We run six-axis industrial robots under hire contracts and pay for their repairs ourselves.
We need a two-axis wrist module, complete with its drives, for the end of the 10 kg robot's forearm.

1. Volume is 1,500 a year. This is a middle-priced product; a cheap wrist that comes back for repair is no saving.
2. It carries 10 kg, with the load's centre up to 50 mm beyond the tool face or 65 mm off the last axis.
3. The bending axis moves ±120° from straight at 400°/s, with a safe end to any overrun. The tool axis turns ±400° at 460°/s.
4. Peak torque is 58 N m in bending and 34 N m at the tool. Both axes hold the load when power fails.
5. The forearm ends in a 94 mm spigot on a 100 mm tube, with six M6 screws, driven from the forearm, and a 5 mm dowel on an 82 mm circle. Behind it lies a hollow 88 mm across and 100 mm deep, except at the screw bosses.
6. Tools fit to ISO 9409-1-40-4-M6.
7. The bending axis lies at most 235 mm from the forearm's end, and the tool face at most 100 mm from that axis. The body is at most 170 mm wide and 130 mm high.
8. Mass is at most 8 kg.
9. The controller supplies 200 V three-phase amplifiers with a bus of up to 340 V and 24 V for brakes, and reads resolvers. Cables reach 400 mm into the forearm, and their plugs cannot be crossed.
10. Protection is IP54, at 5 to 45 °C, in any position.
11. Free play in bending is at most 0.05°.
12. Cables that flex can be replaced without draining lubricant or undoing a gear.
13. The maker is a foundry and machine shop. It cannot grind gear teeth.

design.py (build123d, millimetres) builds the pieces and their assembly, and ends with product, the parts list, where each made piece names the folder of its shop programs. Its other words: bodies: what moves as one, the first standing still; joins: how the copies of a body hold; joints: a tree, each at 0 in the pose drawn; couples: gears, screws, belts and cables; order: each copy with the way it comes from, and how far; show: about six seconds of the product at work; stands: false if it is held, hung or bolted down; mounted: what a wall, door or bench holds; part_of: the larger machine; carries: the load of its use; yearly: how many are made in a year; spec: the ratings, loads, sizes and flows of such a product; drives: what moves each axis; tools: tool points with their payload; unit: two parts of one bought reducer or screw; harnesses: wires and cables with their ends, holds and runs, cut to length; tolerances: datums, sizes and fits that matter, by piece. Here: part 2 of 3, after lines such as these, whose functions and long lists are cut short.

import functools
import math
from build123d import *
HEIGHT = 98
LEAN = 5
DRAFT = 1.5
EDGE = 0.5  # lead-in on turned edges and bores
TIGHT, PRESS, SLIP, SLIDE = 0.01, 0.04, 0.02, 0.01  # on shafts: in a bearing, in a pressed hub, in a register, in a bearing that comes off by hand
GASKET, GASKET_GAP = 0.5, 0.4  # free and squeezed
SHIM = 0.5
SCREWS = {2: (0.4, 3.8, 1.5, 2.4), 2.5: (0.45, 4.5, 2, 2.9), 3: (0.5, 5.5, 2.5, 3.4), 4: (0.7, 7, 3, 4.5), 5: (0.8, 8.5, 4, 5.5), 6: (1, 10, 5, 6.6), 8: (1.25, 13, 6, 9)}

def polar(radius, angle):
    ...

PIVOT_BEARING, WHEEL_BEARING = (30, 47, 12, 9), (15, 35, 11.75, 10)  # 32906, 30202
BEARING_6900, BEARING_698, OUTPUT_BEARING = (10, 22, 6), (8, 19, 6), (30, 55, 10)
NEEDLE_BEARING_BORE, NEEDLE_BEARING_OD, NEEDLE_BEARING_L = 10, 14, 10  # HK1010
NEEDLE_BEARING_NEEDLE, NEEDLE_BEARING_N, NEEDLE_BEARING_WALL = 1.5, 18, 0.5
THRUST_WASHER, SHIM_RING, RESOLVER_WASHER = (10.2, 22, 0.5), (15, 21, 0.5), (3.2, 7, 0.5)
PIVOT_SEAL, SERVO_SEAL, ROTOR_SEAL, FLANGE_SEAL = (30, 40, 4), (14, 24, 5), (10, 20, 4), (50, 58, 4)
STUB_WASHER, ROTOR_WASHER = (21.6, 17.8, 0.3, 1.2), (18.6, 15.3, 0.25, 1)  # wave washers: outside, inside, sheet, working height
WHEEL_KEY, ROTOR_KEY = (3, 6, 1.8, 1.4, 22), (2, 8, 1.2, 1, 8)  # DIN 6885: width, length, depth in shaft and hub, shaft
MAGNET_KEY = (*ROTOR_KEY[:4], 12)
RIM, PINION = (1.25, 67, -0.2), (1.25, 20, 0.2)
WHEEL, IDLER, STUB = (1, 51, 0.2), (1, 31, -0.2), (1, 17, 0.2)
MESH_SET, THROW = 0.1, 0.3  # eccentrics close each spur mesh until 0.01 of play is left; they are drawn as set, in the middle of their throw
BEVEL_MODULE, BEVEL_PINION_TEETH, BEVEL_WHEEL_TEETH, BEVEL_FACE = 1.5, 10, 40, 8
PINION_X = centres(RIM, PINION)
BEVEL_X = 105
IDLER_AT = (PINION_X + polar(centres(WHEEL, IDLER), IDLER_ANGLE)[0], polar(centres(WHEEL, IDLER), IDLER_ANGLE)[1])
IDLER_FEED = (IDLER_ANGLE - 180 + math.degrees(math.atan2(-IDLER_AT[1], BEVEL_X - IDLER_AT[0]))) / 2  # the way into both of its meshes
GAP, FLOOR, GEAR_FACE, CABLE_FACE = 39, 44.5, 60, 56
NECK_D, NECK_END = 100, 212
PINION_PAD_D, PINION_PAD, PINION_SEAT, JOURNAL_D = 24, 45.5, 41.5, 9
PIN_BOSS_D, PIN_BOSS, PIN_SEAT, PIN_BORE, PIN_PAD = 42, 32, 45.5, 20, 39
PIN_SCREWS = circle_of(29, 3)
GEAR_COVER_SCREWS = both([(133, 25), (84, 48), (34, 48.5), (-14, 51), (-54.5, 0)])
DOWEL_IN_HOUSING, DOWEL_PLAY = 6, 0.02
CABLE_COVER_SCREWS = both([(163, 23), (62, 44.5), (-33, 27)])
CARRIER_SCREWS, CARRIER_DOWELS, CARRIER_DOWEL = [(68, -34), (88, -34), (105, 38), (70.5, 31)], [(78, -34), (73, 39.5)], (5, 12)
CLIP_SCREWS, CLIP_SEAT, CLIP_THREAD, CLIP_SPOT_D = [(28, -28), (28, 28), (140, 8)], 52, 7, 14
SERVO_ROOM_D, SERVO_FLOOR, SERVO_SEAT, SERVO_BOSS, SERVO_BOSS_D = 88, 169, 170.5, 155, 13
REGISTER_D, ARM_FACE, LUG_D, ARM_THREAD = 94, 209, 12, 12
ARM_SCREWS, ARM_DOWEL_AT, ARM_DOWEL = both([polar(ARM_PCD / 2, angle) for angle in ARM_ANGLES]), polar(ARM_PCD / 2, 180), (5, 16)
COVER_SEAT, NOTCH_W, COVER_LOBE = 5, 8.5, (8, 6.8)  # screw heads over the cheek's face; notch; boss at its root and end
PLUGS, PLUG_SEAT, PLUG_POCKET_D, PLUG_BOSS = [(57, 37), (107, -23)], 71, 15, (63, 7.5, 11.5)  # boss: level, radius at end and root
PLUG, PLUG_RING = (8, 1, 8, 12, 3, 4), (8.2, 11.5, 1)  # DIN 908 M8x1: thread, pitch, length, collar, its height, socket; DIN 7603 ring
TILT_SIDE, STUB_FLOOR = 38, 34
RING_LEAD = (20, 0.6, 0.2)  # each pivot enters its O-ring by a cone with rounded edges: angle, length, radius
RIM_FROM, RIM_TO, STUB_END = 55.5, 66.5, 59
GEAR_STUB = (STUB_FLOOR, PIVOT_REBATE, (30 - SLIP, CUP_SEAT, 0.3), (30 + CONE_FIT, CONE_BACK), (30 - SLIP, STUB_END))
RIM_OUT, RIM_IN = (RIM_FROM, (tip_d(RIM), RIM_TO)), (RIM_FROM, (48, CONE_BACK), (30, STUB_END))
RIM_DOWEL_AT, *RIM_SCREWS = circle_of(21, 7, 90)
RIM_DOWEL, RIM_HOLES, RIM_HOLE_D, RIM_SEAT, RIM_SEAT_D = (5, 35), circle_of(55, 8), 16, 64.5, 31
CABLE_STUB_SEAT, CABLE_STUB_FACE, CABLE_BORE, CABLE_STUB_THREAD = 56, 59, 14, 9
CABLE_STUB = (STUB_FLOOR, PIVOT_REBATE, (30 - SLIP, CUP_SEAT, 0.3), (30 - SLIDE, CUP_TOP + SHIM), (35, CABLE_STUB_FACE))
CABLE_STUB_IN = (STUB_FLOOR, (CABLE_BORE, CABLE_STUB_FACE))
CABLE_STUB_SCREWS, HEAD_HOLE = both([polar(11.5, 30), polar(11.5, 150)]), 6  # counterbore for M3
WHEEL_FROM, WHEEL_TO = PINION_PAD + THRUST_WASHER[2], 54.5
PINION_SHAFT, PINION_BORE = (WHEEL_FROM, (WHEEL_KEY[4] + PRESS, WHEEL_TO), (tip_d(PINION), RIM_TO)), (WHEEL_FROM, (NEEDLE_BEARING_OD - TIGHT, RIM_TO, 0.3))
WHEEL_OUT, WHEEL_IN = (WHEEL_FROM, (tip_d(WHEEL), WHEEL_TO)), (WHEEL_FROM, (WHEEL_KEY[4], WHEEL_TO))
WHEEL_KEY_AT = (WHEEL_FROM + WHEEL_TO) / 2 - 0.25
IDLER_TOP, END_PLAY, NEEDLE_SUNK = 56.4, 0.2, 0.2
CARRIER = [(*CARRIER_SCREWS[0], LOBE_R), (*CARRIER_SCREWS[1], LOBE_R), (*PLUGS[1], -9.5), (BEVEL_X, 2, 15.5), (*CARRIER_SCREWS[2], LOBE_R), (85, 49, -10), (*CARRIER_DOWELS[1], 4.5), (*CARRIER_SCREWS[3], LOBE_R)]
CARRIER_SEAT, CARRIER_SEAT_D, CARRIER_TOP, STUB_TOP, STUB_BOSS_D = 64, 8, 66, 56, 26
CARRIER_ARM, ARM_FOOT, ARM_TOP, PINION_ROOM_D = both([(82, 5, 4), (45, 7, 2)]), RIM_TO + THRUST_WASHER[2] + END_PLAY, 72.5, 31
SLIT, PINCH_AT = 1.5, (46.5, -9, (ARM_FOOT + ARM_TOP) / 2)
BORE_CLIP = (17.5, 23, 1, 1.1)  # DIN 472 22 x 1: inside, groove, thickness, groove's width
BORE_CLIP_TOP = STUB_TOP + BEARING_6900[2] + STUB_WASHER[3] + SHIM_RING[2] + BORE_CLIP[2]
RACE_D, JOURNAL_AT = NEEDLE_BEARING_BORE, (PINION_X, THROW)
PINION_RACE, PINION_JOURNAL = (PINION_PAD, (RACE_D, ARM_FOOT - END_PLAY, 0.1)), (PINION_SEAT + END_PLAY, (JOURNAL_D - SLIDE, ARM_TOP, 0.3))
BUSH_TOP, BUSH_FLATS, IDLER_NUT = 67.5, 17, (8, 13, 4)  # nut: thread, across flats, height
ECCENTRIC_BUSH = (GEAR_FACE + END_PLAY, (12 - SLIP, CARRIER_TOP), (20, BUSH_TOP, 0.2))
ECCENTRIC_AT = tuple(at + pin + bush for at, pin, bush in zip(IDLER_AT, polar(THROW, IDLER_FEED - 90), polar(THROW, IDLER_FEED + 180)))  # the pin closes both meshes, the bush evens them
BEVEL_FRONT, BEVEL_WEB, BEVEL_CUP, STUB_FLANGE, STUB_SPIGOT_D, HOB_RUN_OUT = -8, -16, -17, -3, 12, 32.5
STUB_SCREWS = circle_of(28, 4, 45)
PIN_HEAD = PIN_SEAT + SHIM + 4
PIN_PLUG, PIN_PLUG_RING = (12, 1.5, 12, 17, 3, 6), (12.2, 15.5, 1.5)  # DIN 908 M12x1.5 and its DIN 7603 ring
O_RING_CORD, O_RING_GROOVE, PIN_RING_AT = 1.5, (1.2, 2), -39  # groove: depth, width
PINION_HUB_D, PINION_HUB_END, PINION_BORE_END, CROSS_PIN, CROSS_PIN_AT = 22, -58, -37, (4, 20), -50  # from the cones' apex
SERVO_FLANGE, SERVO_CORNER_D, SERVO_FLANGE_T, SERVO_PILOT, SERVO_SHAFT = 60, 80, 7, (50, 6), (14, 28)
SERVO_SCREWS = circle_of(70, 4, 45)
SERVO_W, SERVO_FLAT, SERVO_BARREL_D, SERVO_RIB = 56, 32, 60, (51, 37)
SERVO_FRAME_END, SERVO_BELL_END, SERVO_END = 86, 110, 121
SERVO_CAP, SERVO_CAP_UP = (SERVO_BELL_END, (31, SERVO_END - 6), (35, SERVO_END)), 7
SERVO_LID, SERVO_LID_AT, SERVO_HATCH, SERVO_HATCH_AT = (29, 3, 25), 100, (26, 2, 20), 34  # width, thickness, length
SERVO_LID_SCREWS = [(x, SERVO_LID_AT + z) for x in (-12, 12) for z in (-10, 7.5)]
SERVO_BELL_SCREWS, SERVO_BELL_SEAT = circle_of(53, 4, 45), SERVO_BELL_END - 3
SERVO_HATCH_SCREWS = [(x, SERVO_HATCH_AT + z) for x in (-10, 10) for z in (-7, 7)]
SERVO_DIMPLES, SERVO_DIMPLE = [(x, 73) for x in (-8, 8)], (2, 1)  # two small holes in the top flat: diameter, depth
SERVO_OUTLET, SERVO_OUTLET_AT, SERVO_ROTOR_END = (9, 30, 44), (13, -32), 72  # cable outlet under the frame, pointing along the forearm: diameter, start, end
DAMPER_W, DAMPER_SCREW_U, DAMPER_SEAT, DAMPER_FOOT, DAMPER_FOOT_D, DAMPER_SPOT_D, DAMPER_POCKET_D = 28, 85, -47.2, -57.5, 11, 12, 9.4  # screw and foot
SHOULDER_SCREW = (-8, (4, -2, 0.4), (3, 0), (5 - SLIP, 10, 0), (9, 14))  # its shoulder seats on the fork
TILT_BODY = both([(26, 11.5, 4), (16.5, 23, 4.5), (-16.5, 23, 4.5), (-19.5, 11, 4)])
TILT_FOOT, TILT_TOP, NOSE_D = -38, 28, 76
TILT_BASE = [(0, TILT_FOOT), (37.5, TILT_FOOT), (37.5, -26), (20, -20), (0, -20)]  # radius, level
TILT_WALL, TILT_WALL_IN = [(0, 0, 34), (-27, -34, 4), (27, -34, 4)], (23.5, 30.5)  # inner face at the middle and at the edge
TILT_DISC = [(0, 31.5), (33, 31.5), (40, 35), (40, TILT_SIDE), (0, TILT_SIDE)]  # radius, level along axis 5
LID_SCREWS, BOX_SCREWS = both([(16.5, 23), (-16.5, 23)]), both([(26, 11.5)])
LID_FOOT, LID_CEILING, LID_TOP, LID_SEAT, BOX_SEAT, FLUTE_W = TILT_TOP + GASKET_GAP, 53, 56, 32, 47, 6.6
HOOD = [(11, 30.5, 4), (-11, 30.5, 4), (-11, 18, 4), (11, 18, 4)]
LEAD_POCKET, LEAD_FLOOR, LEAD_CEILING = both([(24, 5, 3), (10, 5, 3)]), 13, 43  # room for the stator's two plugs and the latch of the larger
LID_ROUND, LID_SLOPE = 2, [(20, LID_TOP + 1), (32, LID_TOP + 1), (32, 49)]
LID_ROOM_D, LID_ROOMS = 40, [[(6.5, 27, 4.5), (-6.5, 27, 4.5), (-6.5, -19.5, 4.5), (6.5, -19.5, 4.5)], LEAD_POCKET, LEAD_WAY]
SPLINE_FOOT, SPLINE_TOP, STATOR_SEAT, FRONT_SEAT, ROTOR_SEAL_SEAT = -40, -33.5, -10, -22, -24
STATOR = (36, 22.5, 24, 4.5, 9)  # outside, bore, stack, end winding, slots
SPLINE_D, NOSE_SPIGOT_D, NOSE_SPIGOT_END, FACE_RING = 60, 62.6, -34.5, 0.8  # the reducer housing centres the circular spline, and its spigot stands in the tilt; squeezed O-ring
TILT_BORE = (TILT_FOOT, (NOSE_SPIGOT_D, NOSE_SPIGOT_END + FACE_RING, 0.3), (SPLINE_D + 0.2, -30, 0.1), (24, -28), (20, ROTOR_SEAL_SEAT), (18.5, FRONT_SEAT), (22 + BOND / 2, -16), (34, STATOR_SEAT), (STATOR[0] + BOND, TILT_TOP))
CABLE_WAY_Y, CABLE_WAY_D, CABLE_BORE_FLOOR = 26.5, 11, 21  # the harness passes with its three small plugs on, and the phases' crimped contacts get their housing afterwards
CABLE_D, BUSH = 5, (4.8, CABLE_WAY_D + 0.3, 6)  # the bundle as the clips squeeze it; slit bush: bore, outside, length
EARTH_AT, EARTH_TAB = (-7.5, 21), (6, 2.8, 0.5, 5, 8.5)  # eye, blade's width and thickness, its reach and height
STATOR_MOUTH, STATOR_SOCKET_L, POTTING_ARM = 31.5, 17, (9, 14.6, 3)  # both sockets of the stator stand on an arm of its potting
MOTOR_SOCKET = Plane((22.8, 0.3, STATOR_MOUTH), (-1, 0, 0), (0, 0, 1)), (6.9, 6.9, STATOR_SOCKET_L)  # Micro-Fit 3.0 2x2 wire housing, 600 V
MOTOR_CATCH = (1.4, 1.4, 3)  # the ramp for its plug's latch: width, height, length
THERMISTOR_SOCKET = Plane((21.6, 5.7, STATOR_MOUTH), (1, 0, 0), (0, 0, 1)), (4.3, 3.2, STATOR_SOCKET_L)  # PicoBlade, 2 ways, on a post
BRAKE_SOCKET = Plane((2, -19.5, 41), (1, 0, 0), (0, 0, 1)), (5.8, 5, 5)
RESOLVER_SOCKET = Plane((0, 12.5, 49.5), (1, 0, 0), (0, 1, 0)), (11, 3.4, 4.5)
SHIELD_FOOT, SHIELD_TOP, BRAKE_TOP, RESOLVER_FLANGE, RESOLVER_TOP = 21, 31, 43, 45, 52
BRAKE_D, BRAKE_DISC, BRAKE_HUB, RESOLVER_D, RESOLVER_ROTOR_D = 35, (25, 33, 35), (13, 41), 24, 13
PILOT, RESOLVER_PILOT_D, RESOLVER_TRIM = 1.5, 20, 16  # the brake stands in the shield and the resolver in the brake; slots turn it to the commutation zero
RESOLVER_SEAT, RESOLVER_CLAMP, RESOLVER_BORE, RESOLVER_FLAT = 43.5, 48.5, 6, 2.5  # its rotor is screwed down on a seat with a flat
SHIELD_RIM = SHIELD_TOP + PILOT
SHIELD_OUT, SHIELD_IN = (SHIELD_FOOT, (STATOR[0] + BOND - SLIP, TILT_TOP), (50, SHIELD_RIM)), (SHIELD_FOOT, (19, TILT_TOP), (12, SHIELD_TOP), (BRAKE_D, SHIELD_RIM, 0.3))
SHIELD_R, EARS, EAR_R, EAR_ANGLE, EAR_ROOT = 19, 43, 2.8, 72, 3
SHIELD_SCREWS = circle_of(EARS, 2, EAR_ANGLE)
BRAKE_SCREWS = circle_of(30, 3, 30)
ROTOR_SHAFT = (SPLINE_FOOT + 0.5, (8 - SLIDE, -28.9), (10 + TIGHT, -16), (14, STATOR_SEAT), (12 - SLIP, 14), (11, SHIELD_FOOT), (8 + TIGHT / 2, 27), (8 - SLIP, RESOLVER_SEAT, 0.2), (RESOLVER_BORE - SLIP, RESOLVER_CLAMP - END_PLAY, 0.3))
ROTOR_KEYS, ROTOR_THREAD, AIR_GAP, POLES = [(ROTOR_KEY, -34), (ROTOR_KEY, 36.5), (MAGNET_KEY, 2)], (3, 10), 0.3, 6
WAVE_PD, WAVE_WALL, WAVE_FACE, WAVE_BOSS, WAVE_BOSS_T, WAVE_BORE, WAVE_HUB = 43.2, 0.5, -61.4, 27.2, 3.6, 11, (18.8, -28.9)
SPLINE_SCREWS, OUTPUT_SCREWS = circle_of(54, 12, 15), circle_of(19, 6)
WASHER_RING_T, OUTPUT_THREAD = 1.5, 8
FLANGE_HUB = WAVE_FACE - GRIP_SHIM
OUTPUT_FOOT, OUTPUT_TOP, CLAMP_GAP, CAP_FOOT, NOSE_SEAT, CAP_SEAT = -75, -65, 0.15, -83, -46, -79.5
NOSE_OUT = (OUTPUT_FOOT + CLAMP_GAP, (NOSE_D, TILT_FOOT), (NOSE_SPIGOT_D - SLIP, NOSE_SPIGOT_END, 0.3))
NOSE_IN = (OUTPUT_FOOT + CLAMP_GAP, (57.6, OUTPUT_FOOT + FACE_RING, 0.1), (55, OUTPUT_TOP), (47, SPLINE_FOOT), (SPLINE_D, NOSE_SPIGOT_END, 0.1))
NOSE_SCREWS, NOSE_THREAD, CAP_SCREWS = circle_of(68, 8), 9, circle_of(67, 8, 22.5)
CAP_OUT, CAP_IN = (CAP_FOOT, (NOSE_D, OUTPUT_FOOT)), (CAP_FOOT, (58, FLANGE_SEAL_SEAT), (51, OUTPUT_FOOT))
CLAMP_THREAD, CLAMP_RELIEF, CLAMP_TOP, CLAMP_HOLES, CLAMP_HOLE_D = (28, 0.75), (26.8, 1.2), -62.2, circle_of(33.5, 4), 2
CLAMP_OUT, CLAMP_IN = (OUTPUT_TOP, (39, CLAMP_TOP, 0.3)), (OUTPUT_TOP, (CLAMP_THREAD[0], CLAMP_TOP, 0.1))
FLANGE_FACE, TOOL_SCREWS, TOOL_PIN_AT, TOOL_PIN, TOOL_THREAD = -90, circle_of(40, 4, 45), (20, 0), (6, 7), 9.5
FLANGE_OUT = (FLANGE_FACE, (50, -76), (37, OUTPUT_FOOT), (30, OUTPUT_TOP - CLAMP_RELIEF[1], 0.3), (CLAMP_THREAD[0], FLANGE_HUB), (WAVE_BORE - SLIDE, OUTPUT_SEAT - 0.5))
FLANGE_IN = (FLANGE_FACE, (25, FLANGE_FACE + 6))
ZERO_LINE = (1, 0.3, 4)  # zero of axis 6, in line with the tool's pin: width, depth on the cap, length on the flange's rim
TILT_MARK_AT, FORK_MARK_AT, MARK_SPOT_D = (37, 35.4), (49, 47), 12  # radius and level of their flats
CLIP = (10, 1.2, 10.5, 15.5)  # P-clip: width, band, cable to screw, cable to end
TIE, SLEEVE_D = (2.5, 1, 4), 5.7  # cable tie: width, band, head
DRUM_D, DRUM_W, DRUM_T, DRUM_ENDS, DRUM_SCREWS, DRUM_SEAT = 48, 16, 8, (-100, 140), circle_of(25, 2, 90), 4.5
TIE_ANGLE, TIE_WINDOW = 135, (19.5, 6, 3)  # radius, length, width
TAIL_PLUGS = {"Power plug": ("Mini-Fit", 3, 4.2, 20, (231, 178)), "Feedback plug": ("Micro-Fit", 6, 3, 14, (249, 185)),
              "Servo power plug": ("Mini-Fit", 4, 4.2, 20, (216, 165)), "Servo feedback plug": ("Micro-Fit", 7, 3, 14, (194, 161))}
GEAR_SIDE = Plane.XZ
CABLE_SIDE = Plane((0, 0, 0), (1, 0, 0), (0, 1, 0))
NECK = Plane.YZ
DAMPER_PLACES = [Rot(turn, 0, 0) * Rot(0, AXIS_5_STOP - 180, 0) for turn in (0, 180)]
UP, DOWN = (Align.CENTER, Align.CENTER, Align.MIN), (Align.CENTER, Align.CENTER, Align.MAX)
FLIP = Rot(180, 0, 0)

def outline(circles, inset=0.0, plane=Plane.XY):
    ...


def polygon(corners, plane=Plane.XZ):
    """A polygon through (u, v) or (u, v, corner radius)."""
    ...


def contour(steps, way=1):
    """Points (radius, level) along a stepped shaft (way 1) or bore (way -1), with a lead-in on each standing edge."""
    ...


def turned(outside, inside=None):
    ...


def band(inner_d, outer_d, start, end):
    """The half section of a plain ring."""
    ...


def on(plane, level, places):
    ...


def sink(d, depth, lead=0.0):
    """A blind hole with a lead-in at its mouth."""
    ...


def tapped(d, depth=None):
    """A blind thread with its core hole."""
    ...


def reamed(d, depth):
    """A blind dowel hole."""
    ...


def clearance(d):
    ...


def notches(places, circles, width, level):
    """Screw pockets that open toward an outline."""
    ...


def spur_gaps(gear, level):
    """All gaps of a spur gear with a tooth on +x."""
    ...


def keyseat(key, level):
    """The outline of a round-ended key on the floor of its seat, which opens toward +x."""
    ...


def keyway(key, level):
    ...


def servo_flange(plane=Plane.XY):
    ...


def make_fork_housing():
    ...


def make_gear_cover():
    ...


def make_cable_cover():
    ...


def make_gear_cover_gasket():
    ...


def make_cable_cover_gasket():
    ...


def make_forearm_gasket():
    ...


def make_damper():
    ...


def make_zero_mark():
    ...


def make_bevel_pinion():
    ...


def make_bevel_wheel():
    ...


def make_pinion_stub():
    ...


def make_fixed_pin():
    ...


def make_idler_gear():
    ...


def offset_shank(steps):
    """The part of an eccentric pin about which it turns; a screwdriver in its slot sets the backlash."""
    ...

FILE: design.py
def make_eccentric_bush():
    with BuildPart() as bush:
        revolve(turned(ECCENTRIC_BUSH), Axis.Z)
        Box(2 * BUSH_FLATS, BUSH_FLATS, BUSH_TOP, align=UP, mode=Mode.INTERSECT)
        with Locations((THROW, 0)):
            Hole(IDLER_NUT[0] / 2, BUSH_TOP)
    return bush.part


def make_pinion_pin():
    with BuildPart() as pin:
        revolve(turned(PINION_RACE), Axis.Z)
        offset_shank(PINION_JOURNAL)
    return pin.part


def make_thrust_washer():
    return plain_ring(*THRUST_WASHER)


PINCH = Pos(*PINCH_AT) * Rot(90, 0, 0)


def make_idler_carrier():
    with BuildPart() as carrier:
        extrude(outline(CARRIER, 0, Plane.XY.offset(GEAR_FACE)), CARRIER_TOP - GEAR_FACE)
        extrude(outline(CARRIER_ARM, 0, Plane.XY.offset(CARRIER_TOP)), ARM_TOP - CARRIER_TOP)
        with Locations((PINION_X, 0, ARM_FOOT)):
            sink(PINION_ROOM_D, ARM_FOOT - GEAR_FACE)
        with Locations((BEVEL_X, 0, STUB_TOP)):
            Cylinder(STUB_BOSS_D / 2, GEAR_FACE - STUB_TOP, align=UP)
        with Locations((BEVEL_X, 0, BORE_CLIP_TOP)):
            sink(BORE_CLIP[1], BORE_CLIP[3])
        for place, d, mouth in (((BEVEL_X, 0), BEARING_6900[1], CARRIER_TOP), (ECCENTRIC_AT, ECCENTRIC_BUSH[1][0] + SLIP, CARRIER_TOP), (JOURNAL_AT, JOURNAL_D, ARM_TOP)):
            with Locations((*place, mouth)):
                sink(d, mouth - STUB_TOP, EDGE)
        with Locations(*on(Plane.XY, CARRIER_TOP, CARRIER_SCREWS)):
            clearance(4)
            sink(CARRIER_SEAT_D, CARRIER_TOP - CARRIER_SEAT)
        with Locations(*on(Plane.XY, CARRIER_TOP, CARRIER_DOWELS)):
            Hole((CARRIER_DOWEL[0] + DOWEL_PLAY) / 2)
        with Locations((*JOURNAL_AT, ARM_FOOT)):  # the slit and its pinch screw
            Box(PINION_ROOM_D, SLIT, ARM_TOP - ARM_FOOT, align=(Align.MAX, Align.CENTER, Align.MIN), mode=Mode.SUBTRACT)
        with Locations(PINCH):
            sink(SCREWS[2.5][3], -PINCH_AT[1])
            Hole(2.5 / 2)
    return carrier.part


def make_pinion_shaft():
    with BuildPart() as shaft:
        revolve(turned(PINION_SHAFT, PINION_BORE), Axis.Z)
        extrude(spur_gaps(PINION, WHEEL_TO), RIM_TO - WHEEL_TO, mode=Mode.SUBTRACT)
        extrude(keyseat(WHEEL_KEY, WHEEL_KEY_AT), WHEEL_KEY[0], mode=Mode.SUBTRACT)
    return shaft.part


def make_spur_wheel():
    with BuildPart() as wheel:
        revolve(turned(WHEEL_OUT, WHEEL_IN), Axis.Z)
        extrude(spur_gaps(WHEEL, WHEEL_FROM), WHEEL_TO - WHEEL_FROM, mode=Mode.SUBTRACT)
        extrude(keyway(WHEEL_KEY, WHEEL_FROM), WHEEL_TO - WHEEL_FROM, mode=Mode.SUBTRACT)
    return wheel.part


def make_tilt_gear():
    with BuildPart() as gear:
        revolve(turned(RIM_OUT, RIM_IN), Axis.Z)
        with Locations((0, 0, RIM_TO)):
            sink(RIM_SEAT_D, RIM_TO - RIM_SEAT)
        with Locations(*on(Plane.XY, RIM_TO, RIM_SCREWS)):
            clearance(5)
        with Locations((*RIM_DOWEL_AT, RIM_TO)):
            Hole(RIM_DOWEL[0] / 2)
        with Locations(*on(Plane.XY, RIM_TO, RIM_HOLES)):
            Hole(RIM_HOLE_D / 2)
        extrude(spur_gaps(RIM, RIM_FROM), RIM_TO - RIM_FROM, mode=Mode.SUBTRACT)
    return gear.part


def pivot_skin(steps):
    """The contour of a pivot, with the lead-in for its O-ring."""
    angle, length, edge = RING_LEAD
    (r, end), *rest = contour(steps)
    return [(r - length * math.tan(math.radians(angle)), end, edge), (r, end + length, edge), *rest]


def make_gear_pivot():
    with BuildPart() as stub:
        revolve(turned(pivot_skin(GEAR_STUB)), Axis.Z)
        with Locations(*on(Plane.XY, STUB_END, RIM_SCREWS)):
            clearance(5)
        with Locations((*RIM_DOWEL_AT, STUB_END)):
            Hole(RIM_DOWEL[0] / 2)
    return stub.part


def make_cable_pivot():
    with BuildPart() as stub:
        revolve(turned(pivot_skin(CABLE_STUB), CABLE_STUB_IN), Axis.Z)
        with Locations(*on(Plane.XY, CABLE_STUB_SEAT, CABLE_STUB_SCREWS)):
            clearance(3)
            Cylinder(HEAD_HOLE / 2, 5, align=UP, mode=Mode.SUBTRACT)
        with Locations(*on(Plane.XY, CABLE_STUB_FACE, DRUM_SCREWS)):
            tapped(3)
    return stub.part


def make_cable_drum():
    with BuildPart() as drum:
        with BuildSketch():
            SlotArc(Edge.make_circle((DRUM_D - DRUM_W) / 2, Plane.XY, *DRUM_ENDS), DRUM_W)
            with Locations(polar(TIE_WINDOW[0], TIE_ANGLE)):
                SlotOverall(*TIE_WINDOW[1:], rotation=TIE_ANGLE + 90, mode=Mode.SUBTRACT)
        extrude(amount=DRUM_T)
        with Locations(*on(Plane.XY, DRUM_T, DRUM_SCREWS)):
            clearance(3)
            sink(HEAD_HOLE, DRUM_T - DRUM_SEAT)
    return drum.part


def make_pivot_shim():
    with BuildPart() as shim:
        Cylinder(CABLE_STUB[-1][0] / 2, SHIM, align=UP)
        Hole(PIVOT_BEARING[0] / 2 + 0.4)
    return shim.part


def make_pin_shim():
    with BuildPart() as shim:
        Cylinder(38 / 2, SHIM, align=UP)
        Hole(PIN_BORE / 2 + 0.5)
        with Locations(*PIN_SCREWS):
            clearance(4)
    return shim.part


def make_motor_shim():
    with BuildPart() as shim:
        extrude(servo_flange(), SHIM)
        Hole(SERVO_PILOT[0] / 2 + 0.5)
        with Locations(*SERVO_SCREWS):
            clearance(5)
    return shim.part


# ---------------------------------------------------------------- tilt
@functools.cache
def tilt_skin():
    reach = TILT_WALL[0][2] + 1
    with BuildPart() as skin:
        extrude(outline(TILT_WALL, 0, GEAR_SIDE), TILT_SIDE)
        extrude(polygon([(0, -TILT_WALL_IN[0]), (-reach, -TILT_WALL_IN[1]), (-reach, -TILT_SIDE), (reach, -TILT_SIDE), (reach, -TILT_WALL_IN[1])], Plane.XY), 50, both=True, mode=Mode.INTERSECT)
        revolve(polygon([(-level, -r) for r, level in TILT_DISC], Plane.YZ), Axis.Y)
        mirror(about=Plane.XZ)
        split(bisect_by=Plane.XY.offset(TILT_FOOT))
        revolve(polygon(TILT_BASE, Plane.YZ), Axis.Z)
        extrude(outline(TILT_BODY, 0, Plane.XY.offset(TILT_FOOT)), TILT_TOP - TILT_FOOT)
        with Locations((0, TILT_DISC[2][1], TILT_TOP)):  # the lid's seat; the far disc stands behind it
            Box(100, 100, 20, align=(Align.CENTER, Align.MAX, Align.MIN), mode=Mode.SUBTRACT)
    return skin.part


def make_tilt_housing():
    with BuildPart() as tilt:
        add(tilt_skin())
        revolve(polygon([(0, TILT_FOOT), *contour(TILT_BORE, -1), (0, TILT_TOP)]), Axis.Z, mode=Mode.SUBTRACT)
        extrude(outline(LEAD_POCKET, 0, Plane.XY.offset(LEAD_FLOOR)), TILT_TOP, mode=Mode.SUBTRACT)
        with Locations(GEAR_SIDE.offset(TILT_SIDE), CABLE_SIDE.offset(TILT_SIDE)):
            sink(PIVOT_BEARING[0], TILT_SIDE - STUB_FLOOR, EDGE)
        with Locations(*on(GEAR_SIDE, STUB_FLOOR, RIM_SCREWS)):
            tapped(5)
        with Locations(*on(GEAR_SIDE, STUB_FLOOR, [RIM_DOWEL_AT])):
            reamed(RIM_DOWEL[0], DOWEL_IN_HOUSING)
        with Locations(*on(CABLE_SIDE, STUB_FLOOR, CABLE_STUB_SCREWS)):
            tapped(3, CABLE_STUB_THREAD)
        with Locations(CABLE_SIDE.offset(STUB_FLOOR)):  # the cables turn from the lid into the hollow pivot
            sink(CABLE_BORE, STUB_FLOOR - CABLE_BORE_FLOOR)
        with Locations((0, CABLE_WAY_Y, TILT_TOP)):
            sink(CABLE_WAY_D, TILT_TOP)
        with Locations(*on(Plane.XY, TILT_TOP, LID_SCREWS + BOX_SCREWS + [EARTH_AT])):
            tapped(3)
        with Locations(*on(Plane.XY, TILT_TOP, SHIELD_SCREWS)):
            tapped(2.5)
        with Locations(*[place * FLIP for place in on(Plane.XY, TILT_FOOT, NOSE_SCREWS)]):
            tapped(3, NOSE_THREAD)
        with Locations((TILT_MARK_AT[0], -TILT_MARK_AT[1], 0)):  # flat for the witness plate
            Box(10, 10, 40, align=(Align.MIN, Align.CENTER, Align.CENTER), mode=Mode.SUBTRACT)
    return tilt.part


def drafted(circles, start, end):
    return [outline(circles, (level - start) * math.tan(math.radians(DRAFT)), Plane.XY.offset(level)) for level in (start, end)]


@functools.cache
def tilt_lid_blank():
    with BuildPart() as lid:
        for circles in (TILT_BODY, HOOD):
            with BuildPart() as shell:
                loft(drafted(circles, LID_FOOT, LID_TOP))
                fillet(shell.edges().group_by(Axis.Z)[-1], LID_ROUND)
        extrude(polygon(LID_SLOPE), TILT_SIDE, both=True, mode=Mode.SUBTRACT)
        with BuildPart(mode=Mode.SUBTRACT) as room:
            with Locations((0, 0, LID_FOOT)):
                Cone(LID_ROOM_D / 2, LID_ROOM_D / 2 - 1, LID_CEILING - LID_FOOT, align=UP)
            fillet(room.edges().group_by(Axis.Z)[-1], LID_ROUND)
        for circles, ceiling in zip(LID_ROOMS, (LID_CEILING, LEAD_CEILING, BOX_SEAT + 2)):
            with BuildPart(mode=Mode.SUBTRACT) as room:
                loft(drafted(circles, LID_FOOT, ceiling))
                fillet(room.edges().group_by(Axis.Z)[-1], LID_ROUND)
    return lid.part

def make_tilt_lid():
    with BuildPart() as lid:
        add(tilt_lid_blank())
        for places, seat in ((LID_SCREWS, LID_SEAT), (BOX_SCREWS, BOX_SEAT)):
            extrude(notches(places, TILT_BODY, FLUTE_W, seat), LID_TOP, mode=Mode.SUBTRACT)
            with Locations(*places):
                clearance(3)
    return lid.part


def make_lid_gasket():
    with BuildPart() as gasket:
        with BuildSketch():
            add(outline(TILT_BODY, 0.2))
            add(outline(HOOD, 0.2))
            Circle(LID_ROOM_D / 2, mode=Mode.SUBTRACT)
            for room in LID_ROOMS:
                add(outline(room), mode=Mode.SUBTRACT)
            with Locations(*LID_SCREWS, *BOX_SCREWS):
                Circle(SCREWS[3][3] / 2, mode=Mode.SUBTRACT)
        extrude(amount=GASKET)
    return gasket.part


# ---------------------------------------------------------------- drive of axis 6
def make_rotor_shaft():
    with BuildPart() as shaft:
        revolve(turned(ROTOR_SHAFT), Axis.Z)
        for key, level in ROTOR_KEYS:
            extrude(keyseat(key, level), key[0], mode=Mode.SUBTRACT)
        with Locations((RESOLVER_FLAT, 0, RESOLVER_SEAT)):
            Box(RESOLVER_BORE, RESOLVER_BORE, RESOLVER_BORE, align=(Align.MIN, Align.CENTER, Align.MIN), mode=Mode.SUBTRACT)
        with Locations((0, 0, ROTOR_SHAFT[-1][1])):
            tapped(3)
        with Locations(Pos(0, 0, ROTOR_SHAFT[0]) * FLIP):
            tapped(*ROTOR_THREAD)
    return shaft.part


def shield_plate():
    with BuildSketch() as sketch:
        Circle(SHIELD_R)
        SlotCenterToCenter(EARS, 2 * EAR_R, rotation=EAR_ANGLE)
        fillet([v for v in sketch.vertices() if abs(v.Y) > 1 and math.hypot(v.X, v.Y) < SHIELD_R + 0.1], EAR_ROOT)
    return sketch.sketch


def make_end_shield():
    with BuildPart() as shield:
        revolve(turned(SHIELD_OUT, SHIELD_IN), Axis.Z)
        extrude(shield_plate(), SHIELD_RIM, mode=Mode.INTERSECT)
        with Locations(*SHIELD_SCREWS):
            clearance(2.5)
        with Locations(*BRAKE_SCREWS):
            Hole(2.5 / 2)
    return shield.part


def make_reducer_housing():
    with BuildPart() as nose:
        revolve(turned(NOSE_OUT, NOSE_IN), Axis.Z)
        with Locations(*on(Plane.XY, NOSE_SEAT, NOSE_SCREWS)):
            clearance(3)
            sink(HEAD_HOLE, NOSE_SEAT - OUTPUT_FOOT)
        with Locations(*[place * FLIP for place in on(Plane.XY, NOSE_OUT[0], CAP_SCREWS)], *on(Plane.XY, SPLINE_FOOT, SPLINE_SCREWS)):
            tapped(3)
    return nose.part


def make_bearing_cap():
    with BuildPart() as cap:
        revolve(turned(CAP_OUT, CAP_IN), Axis.Z)
        with Locations(*on(Plane.XY, CAP_SEAT, CAP_SCREWS)):
            clearance(3)
            sink(HEAD_HOLE, CAP_SEAT - CAP_FOOT)
        with Locations((0, 0, CAP_FOOT)):
            Box(NOSE_D, *ZERO_LINE[:2], align=(Align.MIN, Align.CENTER, Align.MIN), mode=Mode.SUBTRACT)
    return cap.part


def make_tool_flange():
    with BuildPart() as flange:
        revolve(turned(FLANGE_OUT, FLANGE_IN), Axis.Z)
        revolve(band(CLAMP_RELIEF[0], OUTPUT_BEARING[0], OUTPUT_TOP - CLAMP_RELIEF[1], OUTPUT_TOP), Axis.Z, mode=Mode.SUBTRACT)
        with Locations(Pos(0, 0, FLANGE_FACE) * FLIP):
            with Locations(*TOOL_SCREWS):
                tapped(6, TOOL_THREAD)
            with Locations(TOOL_PIN_AT):
                reamed(*TOOL_PIN)
            with Locations((FLANGE_OUT[1][0] / 2, 0)):
                sink(ZERO_LINE[0], ZERO_LINE[2])
        with Locations(*on(Plane.XY, FLANGE_HUB, OUTPUT_SCREWS)):
            tapped(3, OUTPUT_THREAD)
    return flange.part


def make_clamp_ring():
    with BuildPart() as ring:
        revolve(turned(CLAMP_OUT, CLAMP_IN), Axis.Z)
        with Locations(*on(Plane.XY, CLAMP_TOP, CLAMP_HOLES)):  # for a pin spanner
            Hole(CLAMP_HOLE_D / 2)
    return ring.part


def make_cup_plate(thick=WASHER_RING_T):
    with BuildPart() as plate:
        Cylinder(WAVE_BOSS / 2, thick, align=UP)
        Hole(WAVE_BORE / 2 + 0.25)
        with Locations(*OUTPUT_SCREWS):
            clearance(3)
    return plate.part


# ---------------------------------------------------------------- bought units
def servo_section(level):
    with BuildSketch(Plane.XY.offset(level)) as sketch:
        Circle(SERVO_BARREL_D / 2)
        Rectangle(SERVO_W, SERVO_W, mode=Mode.INTERSECT)
        for turn in (0, 90):
            RectangleRounded(SERVO_W, SERVO_FLAT, 1, rotation=turn)
            RectangleRounded(*SERVO_RIB, 1, rotation=turn)
    return sketch.sketch


def make_servo_frame():
    ring_at = -SERVO_PILOT[1] / 2 - 0.5
    with BuildPart() as frame:
        extrude(servo_flange(), SERVO_FLANGE_T)
        with Locations(*SERVO_SCREWS):
            clearance(5)
        extrude(servo_section(SERVO_FLANGE_T), SERVO_FRAME_END - SERVO_FLANGE_T)
        revolve(turned((-SERVO_PILOT[1], (SERVO_PILOT[0] - SLIP, 1))), Axis.Z)
        revolve(band(SERVO_PILOT[0] - 2 * O_RING_GROOVE[0], SERVO_PILOT[0], ring_at - O_RING_GROOVE[1] / 2, ring_at + O_RING_GROOVE[1] / 2), Axis.Z, mode=Mode.SUBTRACT)
        with Locations(Pos(0, 0, -SERVO_PILOT[1]) * FLIP):
            sink(*SERVO_SEAL[1:])
            sink(SERVO_SHAFT[0] + 0.06, SERVO_PILOT[1] + SERVO_ROTOR_END)
        d, start, end = SERVO_OUTLET
        extrude(outline([(*SERVO_OUTLET_AT, d / 2), (SERVO_OUTLET_AT[0], d / 2 - SERVO_W / 2, d / 2)], 0, Plane.XY.offset(start)), end - start)
        for places, size in ((SERVO_DIMPLES, SERVO_DIMPLE), (SERVO_HATCH_SCREWS, (2, 8))):
            with Locations(*[place * FLIP for place in on(Plane.XZ, -SERVO_W / 2, places)]):
                sink(*size)
    return frame.part


def make_servo_shaft():
    with BuildPart() as shaft:
        revolve(turned((-SERVO_SHAFT[1], (SERVO_SHAFT[0], SERVO_ROTOR_END - 0.05))), Axis.Z)
        with Locations(Pos(0, 0, BEVEL_X - CROSS_PIN_AT - SERVO_SEAT - SHIM) * Rot(90, 0, 0)):
            Hole(CROSS_PIN[0] / 2)
    return shaft.part


def make_servo_end_bell():
    with BuildPart() as bell:
        extrude(servo_section(SERVO_FRAME_END), SERVO_BELL_END - SERVO_FRAME_END)
        revolve(polygon([(SERVO_W / 2, SERVO_BELL_END), (SERVO_W, SERVO_BELL_END), (SERVO_W, SERVO_FRAME_END)]), Axis.Z, mode=Mode.SUBTRACT)
        with Locations(*on(Plane.XY, SERVO_BELL_END, SERVO_BELL_SCREWS)):
            sink(9, SERVO_BELL_END - SERVO_BELL_SEAT)
            sink(3, SERVO_BELL_END - SERVO_BELL_SEAT + 12)
        with Locations(*on(Plane.XZ, -SERVO_W / 2, SERVO_LID_SCREWS)):
            Cylinder(2 / 2, 8, align=UP, mode=Mode.SUBTRACT)
    return bell.part


def make_servo_resolver_cap():
    with BuildPart() as cap:
        revolve(turned(SERVO_CAP), Axis.Z)
    return cap.part


def make_servo_terminal_lid():
    with BuildPart() as lid:
        with Locations((0, SERVO_W / 2 + SERVO_LID[1] / 2, SERVO_LID_AT)):
            Box(*SERVO_LID)
        chamfer(lid.edges().group_by(Axis.Y)[-1], 0.8)
        with Locations(*on(Plane.XZ, -SERVO_W / 2 - 1, SERVO_LID_SCREWS)):
            sink(5.5, SERVO_LID[1])
            clearance(2)
    return lid.part


def make_servo_hatch():
    with BuildPart() as hatch:
        with Locations((0, SERVO_W / 2 + SERVO_HATCH[1] / 2, SERVO_HATCH_AT)):
            Box(*SERVO_HATCH)
        fillet(hatch.edges().filter_by(Axis.Y), 2)
        with Locations(*on(Plane.XZ, -SERVO_W / 2 - 1, SERVO_HATCH_SCREWS)):
            sink(4.2, SERVO_HATCH[1])
            clearance(2)
    return hatch.part


def stator_slots():
    outside, bore, _, _, slots = STATOR
    with BuildSketch() as sketch:
        with PolarLocations((outside + bore) / 4 - 0.8, slots):
            Trapezoid(6.6, 3.6, 70, rotation=90)
    return sketch.sketch


def make_stator_stack():
    with BuildPart() as stack:
        revolve(band(STATOR[1], STATOR[0], 0, STATOR[2]), Axis.Z)
        extrude(stator_slots(), STATOR[2], mode=Mode.SUBTRACT)
    return stack.part


def socket(mouth, size):
    """The outside of a socket; its cavity and pins are left out"""
    add(mouth.location * Solid.make_box(*size).translate((-size[0] / 2, -size[1] / 2, -size[2])))


def make_stator_winding():
    outside, bore, stack, head, _ = STATOR
    with BuildPart() as winding:
        extrude(stator_slots(), stack)
        for foot, end in ((0, -head), (stack, stack + head)):
            revolve(polygon([(bore / 2 + 0.5, foot), (outside / 2 - 2, foot), (outside / 2 - 2, end, 1.5), (bore / 2 + 0.5, end, 1.5)]), Axis.Z)
        mouth, size = MOTOR_SOCKET
        side, top = mouth.origin.Y - size[1] / 2, STATOR_MOUTH - STATOR_SEAT
        with Locations((mouth.origin.X, 0, top - STATOR_SOCKET_L)):  # the potting carries the sockets
            Box(*POTTING_ARM, align=(Align.MAX, Align.CENTER, Align.MIN))
        for place, body in (MOTOR_SOCKET, THERMISTOR_SOCKET):
            socket(place.offset(-STATOR_SEAT), body)
        width, high, length = MOTOR_CATCH
        extrude(polygon([(side, top), (side - high, top - length), (side, top - length)], Plane.YZ.offset(mouth.origin.X)), width / 2, both=True)
    return winding.part


def make_magnet_rotor():
    with BuildPart() as rotor:
        revolve(band(12, STATOR[1] - 2 * AIR_GAP, 0, STATOR[2]), Axis.Z)
        with PolarLocations(STATOR[1] / 2, POLES):  # gaps between the magnets
            Box(4.6, 1, STATOR[2], align=UP, mode=Mode.SUBTRACT)
        extrude(keyway(MAGNET_KEY, 0), STATOR[2], mode=Mode.SUBTRACT)
    return rotor.part


def make_brake_body():
    with BuildPart() as body:
        revolve(band(BRAKE_HUB[0] + 1, BRAKE_D - SLIP, SHIELD_TOP, BRAKE_TOP), Axis.Z)
        revolve(band(0, RESOLVER_PILOT_D, BRAKE_TOP - PILOT - END_PLAY, BRAKE_TOP), Axis.Z, mode=Mode.SUBTRACT)
        socket(*BRAKE_SOCKET)
        revolve(band(0, BRAKE_DISC[0] + 0.6, BRAKE_DISC[1] - 0.1, BRAKE_DISC[2] + 0.1), Axis.Z, mode=Mode.SUBTRACT)
        with Locations(*on(Plane.XY, BRAKE_TOP, BRAKE_SCREWS)):
            clearance(2.5)
    return body.part


def make_brake_disc():
    with BuildPart() as disc:
        revolve(band(8, *BRAKE_DISC), Axis.Z)
        revolve(band(8, BRAKE_HUB[0], SHIELD_TOP + 1, BRAKE_HUB[1]), Axis.Z)
        extrude(keyway(ROTOR_KEY, SHIELD_TOP), BRAKE_TOP, mode=Mode.SUBTRACT)
    return disc.part


def make_resolver_stator():
    with BuildPart() as stator:
        foot = BRAKE_TOP - PILOT
        revolve(turned((foot, (RESOLVER_PILOT_D - SLIP, BRAKE_TOP, 0.3), (BRAKE_D, RESOLVER_FLANGE), (RESOLVER_D, RESOLVER_TOP)), (foot, (RESOLVER_ROTOR_D + 2 * AIR_GAP, RESOLVER_TOP))), Axis.Z)
        with BuildSketch(Plane.XY.offset(BRAKE_TOP)):
            for x, y in BRAKE_SCREWS:
                middle = math.degrees(math.atan2(y, x))
                SlotArc(Edge.make_circle(math.hypot(x, y), Plane.XY, middle - RESOLVER_TRIM / 2, middle + RESOLVER_TRIM / 2), SCREWS[2.5][3])
        extrude(amount=RESOLVER_FLANGE - BRAKE_TOP, mode=Mode.SUBTRACT)
        socket(*RESOLVER_SOCKET)
    return stator.part


def make_resolver_rotor():
    with BuildPart() as rotor:
        revolve(band(RESOLVER_BORE, RESOLVER_ROTOR_D, RESOLVER_SEAT, RESOLVER_TOP), Axis.Z)
        with Locations((RESOLVER_FLAT + SLIP, 0, RESOLVER_SEAT)):
            Box(1, RESOLVER_BORE, RESOLVER_CLAMP - RESOLVER_SEAT, align=(Align.MIN, Align.CENTER, Align.MIN))
        revolve(band(0, RESOLVER_WASHER[1] + 1, RESOLVER_CLAMP, RESOLVER_TOP), Axis.Z, mode=Mode.SUBTRACT)
    return rotor.part


def make_circular_spline():
    with BuildPart() as ring:  # its fine teeth are drawn as a smooth face
        revolve(turned((SPLINE_FOOT, (SPLINE_D - SLIP, SPLINE_TOP, 0.3)), (SPLINE_FOOT, (WAVE_PD + 0.1, SPLINE_TOP))), Axis.Z)
        with Locations(*SPLINE_SCREWS):
            clearance(3)
    return ring.part


def make_flexspline():
    r, boss, top = WAVE_PD / 2 - 0.15, WAVE_BOSS / 2, WAVE_FACE + WAVE_BOSS_T
    with BuildPart() as cup:
        revolve(polygon([(WAVE_BORE / 2, WAVE_FACE), (r, WAVE_FACE, 2), (r, SPLINE_TOP), (r - WAVE_WALL, SPLINE_TOP), (r - WAVE_WALL, WAVE_FACE + WAVE_WALL, 1.5),
                         (boss, WAVE_FACE + WAVE_WALL), (boss, top), (WAVE_BORE / 2, top)]), Axis.Z)
        with Locations(*on(Plane.XY, top, OUTPUT_SCREWS)):
            clearance(3)
    return cup.part


def make_wave_generator():
    with BuildPart() as plug:
        revolve(turned((SPLINE_FOOT, (WAVE_PD - 1.8, SPLINE_TOP - 0.3), WAVE_HUB), (SPLINE_FOOT, (8, WAVE_HUB[1], 0.2))), Axis.Z)
        revolve(band(WAVE_PD - 10, WAVE_PD - 5, SPLINE_TOP - 3, SPLINE_TOP), Axis.Z, mode=Mode.SUBTRACT)  # between the races
        extrude(keyway(ROTOR_KEY, SPLINE_FOOT), WAVE_HUB[1] - SPLINE_FOOT, mode=Mode.SUBTRACT)
    return plug.part


# ---------------------------------------------------------------- standard parts
def plain_ring(bore, outside, width, edge=0.0):
    with BuildPart() as ring:
        revolve(turned((0, (outside, width, edge)), (0, (bore, width, edge))), Axis.Z)
    return ring.part


def raceway(bore, outside, width, play, recess):
    r = bore / 2 + 0.16 * (outside - bore) + play
    return [(r, width - recess), (r, width / 2 + 1), (r - 0.6, width / 2), (r, width / 2 - 1), (r, recess)]


def ball_inner(bore, outside, width):
    with BuildPart() as ring:
        revolve(polygon([*contour((0, (bore, width, 0.3)), -1), *raceway(bore, outside, width, 0, 0)]), Axis.Z)
    return ring.part


def ball_outer(bore, outside, width):
    with BuildPart() as ring:
        add(plain_ring(outside - 3, outside, width, 0.3))
        revolve(polygon([(outside / 2 - 1, 0.5), (outside / 2 - 1, width - 0.5), *raceway(bore, outside, width, 0.03, 0.5)]), Axis.Z)  # balls and shields
    return ring.part


def make_needle_bearing_cup():
    with BuildPart() as cup:
        Cylinder(NEEDLE_BEARING_OD / 2, NEEDLE_BEARING_L)
        fillet(cup.edges().filter_by(GeomType.CIRCLE), 0.8 * NEEDLE_BEARING_WALL)  # drawn and rolled over
        Cylinder(NEEDLE_BEARING_OD / 2 - NEEDLE_BEARING_WALL, NEEDLE_BEARING_L - 2 * NEEDLE_BEARING_WALL, mode=Mode.SUBTRACT)
        Cylinder(NEEDLE_BEARING_BORE / 2 + 0.2 * NEEDLE_BEARING_NEEDLE, NEEDLE_BEARING_L, mode=Mode.SUBTRACT)  # the lips keep the cage in
    return Pos(0, 0, NEEDLE_BEARING_L / 2) * cup.part


def make_needle_bearing_needles():
    middle, room = (NEEDLE_BEARING_BORE + NEEDLE_BEARING_NEEDLE) / 2, NEEDLE_BEARING_L - 2 * NEEDLE_BEARING_WALL
    with BuildPart() as needles:
        Cylinder(middle + 0.25 * NEEDLE_BEARING_NEEDLE, room - 0.2)  # the cage
        Cylinder(middle - 0.2 * NEEDLE_BEARING_NEEDLE, room, mode=Mode.SUBTRACT)
        with PolarLocations(middle, NEEDLE_BEARING_N):
            Cylinder(NEEDLE_BEARING_NEEDLE / 2 - 0.01, room - 0.4 * NEEDLE_BEARING_NEEDLE - 0.6)
    return Pos(0, 0, NEEDLE_BEARING_L / 2) * needles.part


def taper_race(bore, outside, level):
    return outside / 2 - (outside - bore) / 5 + level * math.tan(math.radians(13))


def taper_cup(bore, outside, width, cup):
    with BuildPart() as ring:
        revolve(polygon([*contour((0, (outside, cup))), (taper_race(bore, outside, cup), cup), (taper_race(bore, outside, 0), 0)]), Axis.Z)
    return ring.part


def taper_cone(bore, outside, width, cup):
    rib, cage = bore / 2 + (outside - bore) / 4.5, width - 1.5
    rollers = [(taper_race(bore, outside, level) - 0.03, level) for level in (cage, 1)]
    with BuildPart() as ring:
        revolve(polygon([*contour((0.5, (bore, width)), -1), (rib, width), (rib, cage), *rollers, (rib - 1, 1), (rib - 1, 0.5)]), Axis.Z)
    return ring.part


def roller_ring(outer):
    bore, outside, width = OUTPUT_BEARING
    pitch, way = (bore + outside) / 4, 1 if outer else -1
    vee = [(pitch + way, width), (pitch + way, width - 2 + 0.03 * way), (pitch + 3 + 0.03 * way, width / 2), (pitch + way, 2 - 0.03 * way), (pitch + way, 0)]
    with BuildPart() as ring:
        revolve(polygon([*contour((0, (outside if outer else bore, width)), way), *vee]), Axis.Z)
    return ring.part


def lip_seal(shaft, outside, width):
    """Its closed side lies on z = 0, the lip faces the oil above."""
    shape = [(0.93, 0), (1, 0.1), (1, 0.9), (0.93, 1), (0.72, 1), (0.72, 0.3), (0.35, 0.3), (0.35, 0.9), (0.2, 0.9), (0, 0.72), (0.18, 0.3), (0.2, 0)]
    with BuildPart() as seal:
        revolve(polygon([(shaft / 2 + u * (outside - shaft) / 2, v * width) for u, v in shape]), Axis.Z)
    return seal.part


def o_ring(bore, cord):
    with BuildPart() as ring:
        Torus((bore + cord) / 2, cord / 2)
    return ring.part


def wave_washer(outside, inside, sheet, high):
    wave = (high + 0.2 - sheet) / 2  # drawn 0.2 into what it presses on
    rims = [Edge.make_spline([(*polar(d / 2, a), wave + polar(wave, 3 * a)[0]) for a in range(0, 360, 10)], periodic=True) for d in (inside, outside)]
    with BuildPart() as washer:
        extrude(Face.make_surface_from_curves(*rims), sheet, dir=(0, 0, 1))
    return washer.part


def hexagon(across, level):
    with BuildSketch(Plane.XY.offset(level)) as sketch:
        RegularPolygon(across / 2, 6, major_radius=False)
    return sketch.sketch


@functools.cache
def cap_screw(d, length):
    pitch, head, across, _ = SCREWS[d]
    with BuildPart() as screw:
        revolve(turned((-length, (d, 0, 0.6 * pitch), (head, d, 0.05 * d))), Axis.Z)
        extrude(hexagon(across, d), -0.55 * d, mode=Mode.SUBTRACT)
    return screw.part


def make_damper_screw():
    with BuildPart() as screw:
        revolve(turned(SHOULDER_SCREW), Axis.Z)
        extrude(hexagon(2.5, SHOULDER_SCREW[-1][1]), -2, mode=Mode.SUBTRACT)
    return screw.part


def make_earth_tab():
    eye, width, thick, reach, high = EARTH_TAB
    with BuildPart() as tab:
        Cylinder(eye / 2, thick, align=UP)
        extrude(polygon([(0, 0), (reach + thick, 0, 2 * thick), (reach + thick, high), (reach, high), (reach, thick, thick), (0, thick)], Plane.YZ), width / 2, both=True)
        clearance(3)
    return tab.part


def dowel(d, length):
    with BuildPart() as pin:
        revolve(turned((0, (d, length, 0.1 * d))), Axis.Z)
    return pin.part


def parallel_key(key):
    with BuildPart() as piece:
        extrude(keyseat(key, 0), key[0])
    return piece.part


def spring_pin(bore, d, length):
    with BuildPart() as pin:
        revolve(band(bore, d, -length / 2, length / 2), Axis.Z)
        Box(0.5, d, length, align=(Align.CENTER, Align.MIN, Align.CENTER), mode=Mode.SUBTRACT)
    return pin.part


def circlip(inside, outside, thick):
    with BuildPart() as clip:
        add(plain_ring(inside, outside, thick))
        Box(outside / 5, outside, 2 * thick, align=(Align.CENTER, Align.MIN, Align.CENTER), mode=Mode.SUBTRACT)
    return clip.part


def make_idler_nut():
    with BuildPart() as nut:
        extrude(hexagon(IDLER_NUT[1], 0), IDLER_NUT[2])
        Hole(IDLER_NUT[0] / 2)
    return nut.part


def make_oil_plug(size=PLUG):
    d, pitch, length, collar, high, across = size
    with BuildPart() as plug:
        revolve(turned((-length, (d, -1.5 * pitch), (d - 1.6 * pitch, 0), (collar, high))), Axis.Z)
        extrude(hexagon(across, high), -high, mode=Mode.SUBTRACT)
    return plug.part


def make_cable_clip():
    width, thick, screw, end = CLIP
    with BuildPart() as clip:
        with BuildSketch(Plane.XZ):
            with Locations((0, CABLE_D / 2 + thick)):
                Circle(CABLE_D / 2 + thick)
            Rectangle(end, 2 * thick, align=Align.MIN)
            with Locations((0, CABLE_D / 2 + thick)):
                Circle(CABLE_D / 2, mode=Mode.SUBTRACT)
        extrude(amount=width / 2, both=True)
        with Locations((screw, 0)):
            clearance(4)
    return clip.part


def make_cable_tie():
    """Drawn tight round two sleeved cables that lie side by side along x."""
    width, thick, head = TIE
    with BuildPart() as tie:
        with BuildSketch(Plane.YZ):
            SlotCenterToCenter(SLEEVE_D, SLEEVE_D + 2 * thick)
            SlotCenterToCenter(SLEEVE_D, SLEEVE_D, mode=Mode.SUBTRACT)
        extrude(amount=width / 2, both=True)
        with Locations((0, 0, SLEEVE_D / 2)):
            Box(head, head, head - thick, align=UP)
    return tie.part


def make_cable_bush():
    with BuildPart() as bush:
        add(plain_ring(*BUSH, EDGE))
        Box(0.1, BUSH[1], BUSH[2], align=(Align.CENTER, Align.MIN, Align.MIN), mode=Mode.SUBTRACT)
    return bush.part


def plug_housing(columns, pitch, length):
    """A two-row crimp housing with its latch; the wires enter on z = 0."""
    with BuildPart() as housing:
        Box(columns * pitch + 1.2, 2 * pitch + 1.2, length / 2, align=UP)
        with GridLocations(pitch, pitch, columns, 2):
            Box(pitch - 0.6, pitch - 0.6, length, align=UP)
        extrude(polygon([(pitch, 3), (pitch + 3.5, 3), (pitch + 2.5, length - 3), (pitch + 1.5, length - 3), (pitch + 1.5, 7), (pitch, 7)], Plane.YZ), 2, both=True)
    return housing.part


# ---------------------------------------------------------------- assembly
def meshed(turn, gear, at, mate, mate_at):
    """The angle at which a gear's mate stands when the gear's own is given."""
    line = math.degrees(math.atan2(mate_at[1] - at[1], mate_at[0] - at[0]))
    return line + 180 + 180 / mate[1] + (line - turn) * gear[1] / mate[1]


PINION_TURN = meshed(-LEAN, RIM, (0, 0), PINION, (PINION_X, 0))
IDLER_TURN = meshed(PINION_TURN, WHEEL, (PINION_X, 0), IDLER, IDLER_AT)
STUB_TURN = meshed(IDLER_TURN, IDLER, IDLER_AT, STUB, (BEVEL_X, 0))
SERVO_TURN = 90 + 180 / BEVEL_PINION_TEETH - STUB_TURN * BEVEL_WHEEL_TEETH / BEVEL_PINION_TEETH

FORK = Pos(0, 0, HEIGHT)
NEAR, FAR = FORK * GEAR_SIDE.location, FORK * CABLE_SIDE.location
TILT = FORK * Rot(0, LEAN, 0)
TILT_NEAR, TILT_FAR = TILT * GEAR_SIDE.location, TILT * CABLE_SIDE.location
ON_PINION = NEAR * Pos(PINION_X, 0) * Rot(0, 0, PINION_TURN)
ON_IDLER = NEAR * Pos(*IDLER_AT)
ON_BUSH = NEAR * Pos(*ECCENTRIC_AT) * Rot(0, 0, IDLER_FEED)
ON_PIN = NEAR * Pos(BEVEL_X, 0)
ON_BEVEL = ON_PIN * Rot(0, 0, STUB_TURN)
ON_SERVO_SHAFT = FORK * Pos(BEVEL_X, 0) * Rot(0, -90, 0) * Rot(0, 0, SERVO_TURN)
SERVO = FORK * NECK.offset(SERVO_SEAT + SHIM).location
CLIPS = [FAR * Pos(x, z, CLIP_SEAT) * Rot(0, 0, math.copysign(90, -z)) * Pos(-CLIP[2], 0) for x, z in CLIP_SCREWS]
ON_DRUM = TILT_FAR * Rot(0, 0, TIE_ANGLE) * Pos((DRUM_D + SLEEVE_D + TIE[1]) / 2, 0, CABLE_STUB_FACE + DRUM_T / 2)
TIES = [Pos(x, y, SLEEVE_D / 2 + TIE[1]) * Rot(0, 0, heading) for x, y, heading in ((140, 115, 135), (109, 222, 70))]  # two ties bind the cables into one loop
PLUG_PLACES = {name: Pos(*place, pitch + 0.6) * Rot(90, 20, 0) for name, (_, _, pitch, _, place) in TAIL_PLUGS.items()}


def up(level):
    return Pos(0, 0, level)


def screws(frame, level, places, d, length, turn=Location()):
    return [frame * Pos(*place, level) * turn * cap_screw(d, length) for place in places]


if __name__ == "__main__":
    outer_6900, inner_6900 = ball_outer(*BEARING_6900), ball_inner(*BEARING_6900)
    damper, zero_mark, oil_plug, cable_clip, cable_tie = make_damper(), make_zero_mark(), make_oil_plug(), make_cable_clip(), make_cable_tie()
    places_6900 = [ON_PIN * up(STUB_TOP), TILT * up(FRONT_SEAT)]
    needle_cup, needle_cage, thrust_washer, rotor_key = make_needle_bearing_cup(), make_needle_bearing_needles(), make_thrust_washer(), parallel_key(ROTOR_KEY)
    needle_places = [ON_PINION * up(WHEEL_FROM + NEEDLE_SUNK), ON_PINION * up(RIM_TO - NEEDLE_SUNK - NEEDLE_BEARING_L), ON_IDLER * up(WHEEL_FROM + NEEDLE_SUNK)]
    tail_plugs = {name: PLUG_PLACES[name] * plug_housing(*plug[1:4]) for name, plug in TAIL_PLUGS.items()}
    assembly = Compound(children=[
        FORK * make_fork_housing(),  # Fork housing-1
        NEAR * make_gear_cover(),  # Gear cover-1
        NEAR * up(GEAR_FACE) * make_gear_cover_gasket(),  # Gear cover gasket-1
        FAR * make_cable_cover(),  # Cable cover-1
        FAR * up(CABLE_FACE) * make_cable_cover_gasket(),  # Cable cover gasket-1
        *screws(NEAR, GEAR_FACE + COVER_SEAT, GEAR_COVER_SCREWS, 4, 12),  # Gear cover screw
        *screws(FAR, CABLE_FACE + COVER_SEAT, CABLE_COVER_SCREWS, 4, 12),  # Cable cover screw
        *[NEAR * Pos(*place, PLUG_SEAT) * plain_ring(*PLUG_RING) for place in PLUGS],  # Sealing ring
        *[NEAR * Pos(*place, PLUG_SEAT + PLUG_RING[2]) * oil_plug for place in PLUGS],  # Oil plug
        FORK * NECK.location * Pos(*ARM_DOWEL_AT, ARM_FACE - ARM_DOWEL[1] / 2) * dowel(*ARM_DOWEL),  # Forearm dowel-1
        FORK * NECK.offset(NECK_END).location * make_forearm_gasket(),  # Forearm gasket-1
        *[FORK * place * damper for place in DAMPER_PLACES],  # Damper
        *[FORK * place * Pos(DAMPER_SCREW_U, 0, DAMPER_FOOT) * make_damper_screw() for place in DAMPER_PLACES],  # Damper screw

        FORK * Pos(0, -FORK_MARK_AT[1], -FORK_MARK_AT[0]) * FLIP * zero_mark,  # Zero mark-1
        TILT * Pos(TILT_MARK_AT[0], -TILT_MARK_AT[1], 0) * Rot(0, 90, 0) * zero_mark,  # Zero mark-2
        SERVO * make_servo_frame(),  # Servo frame-1
        SERVO * make_servo_end_bell(),  # Servo end bell-1
        SERVO * Pos(0, SERVO_CAP_UP) * make_servo_resolver_cap(),  # Servo resolver cap-1
        SERVO * make_servo_terminal_lid(),  # Servo terminal lid-1
        SERVO * make_servo_hatch(),  # Servo hatch-1
        ON_SERVO_SHAFT * up(BEVEL_X - SERVO_SEAT - SHIM) * FLIP * make_servo_shaft(),  # Servo shaft-1
        *screws(SERVO, SERVO_BELL_SEAT, SERVO_BELL_SCREWS, 3, 10),  # End bell screw
        *screws(SERVO * Plane.XZ.location, -SERVO_W / 2 - 1, SERVO_LID_SCREWS, 2, 6, FLIP),  # Terminal lid screw
        *screws(SERVO * Plane.XZ.location, -SERVO_W / 2 - 1, SERVO_HATCH_SCREWS, 2, 6, FLIP),  # Hatch screw
        SERVO * up(SERVO_SEAL[2] - SERVO_PILOT[1]) * FLIP * lip_seal(*SERVO_SEAL),  # Servo shaft seal-1
        SERVO * up(-SERVO_PILOT[1] / 2 - 0.5) * o_ring(47.5, O_RING_CORD),  # Servo O-ring-1
        SERVO * up(-SHIM) * make_motor_shim(),  # Motor shim-1
        *screws(SERVO, SERVO_FLANGE_T, SERVO_SCREWS, 5, 16),  # Servo screw
        ON_SERVO_SHAFT * make_bevel_pinion(),  # Bevel pinion-1
        ON_SERVO_SHAFT * up(CROSS_PIN_AT) * Rot(90, 0, 0) * spring_pin(0.6 * CROSS_PIN[0], *CROSS_PIN),  # Cross pin-1
        ON_BEVEL * make_bevel_wheel(),  # Bevel wheel-1
        ON_BEVEL * make_pinion_stub(),  # Pinion stub-1
        *screws(ON_BEVEL, STUB_FLANGE, STUB_SCREWS, 4, 12),  # Stub screw
        ON_PIN * up(BEVEL_CUP) * FLIP * taper_cup(*WHEEL_BEARING),  # Wheel bearing outer ring-1
        ON_PIN * up(BEVEL_CUP) * FLIP * taper_cone(*WHEEL_BEARING),  # Wheel bearing inner ring-1
        ON_PIN * make_fixed_pin(),  # Fixed pin-1
        ON_PIN * up(PIN_RING_AT) * o_ring(17.5, O_RING_CORD),  # Pin O-ring-1
        ON_PIN * up(-PIN_SEAT - SHIM) * make_pin_shim(),  # Pin shim-1
        *screws(ON_PIN, -PIN_HEAD, PIN_SCREWS, 4, 12, FLIP),  # Pin screw
        ON_PIN * up(-PIN_HEAD) * FLIP * plain_ring(*PIN_PLUG_RING),  # Pin sealing ring-1
        ON_PIN * up(-PIN_HEAD - PIN_PLUG_RING[2]) * FLIP * make_oil_plug(PIN_PLUG),  # Pin oil plug-1
        ON_PIN * up(STUB_TOP + BEARING_6900[2]) * wave_washer(*STUB_WASHER),  # Stub wave washer-1
        *[place * outer_6900 for place in places_6900],  # Ball bearing outer ring
        *[place * inner_6900 for place in places_6900],  # Ball bearing inner ring
        ON_IDLER * Rot(0, 0, IDLER_TURN) * make_idler_gear(),  # Idler gear-1
        *[place * needle_cup for place in needle_places],  # Needle bearing cup
        *[place * needle_cage for place in needle_places],  # Needle bearing needles
        *[place * thrust_washer for place in (ON_PINION * up(PINION_PAD), ON_PINION * up(RIM_TO), ON_IDLER * up(PINION_PAD))],  # Thrust washer
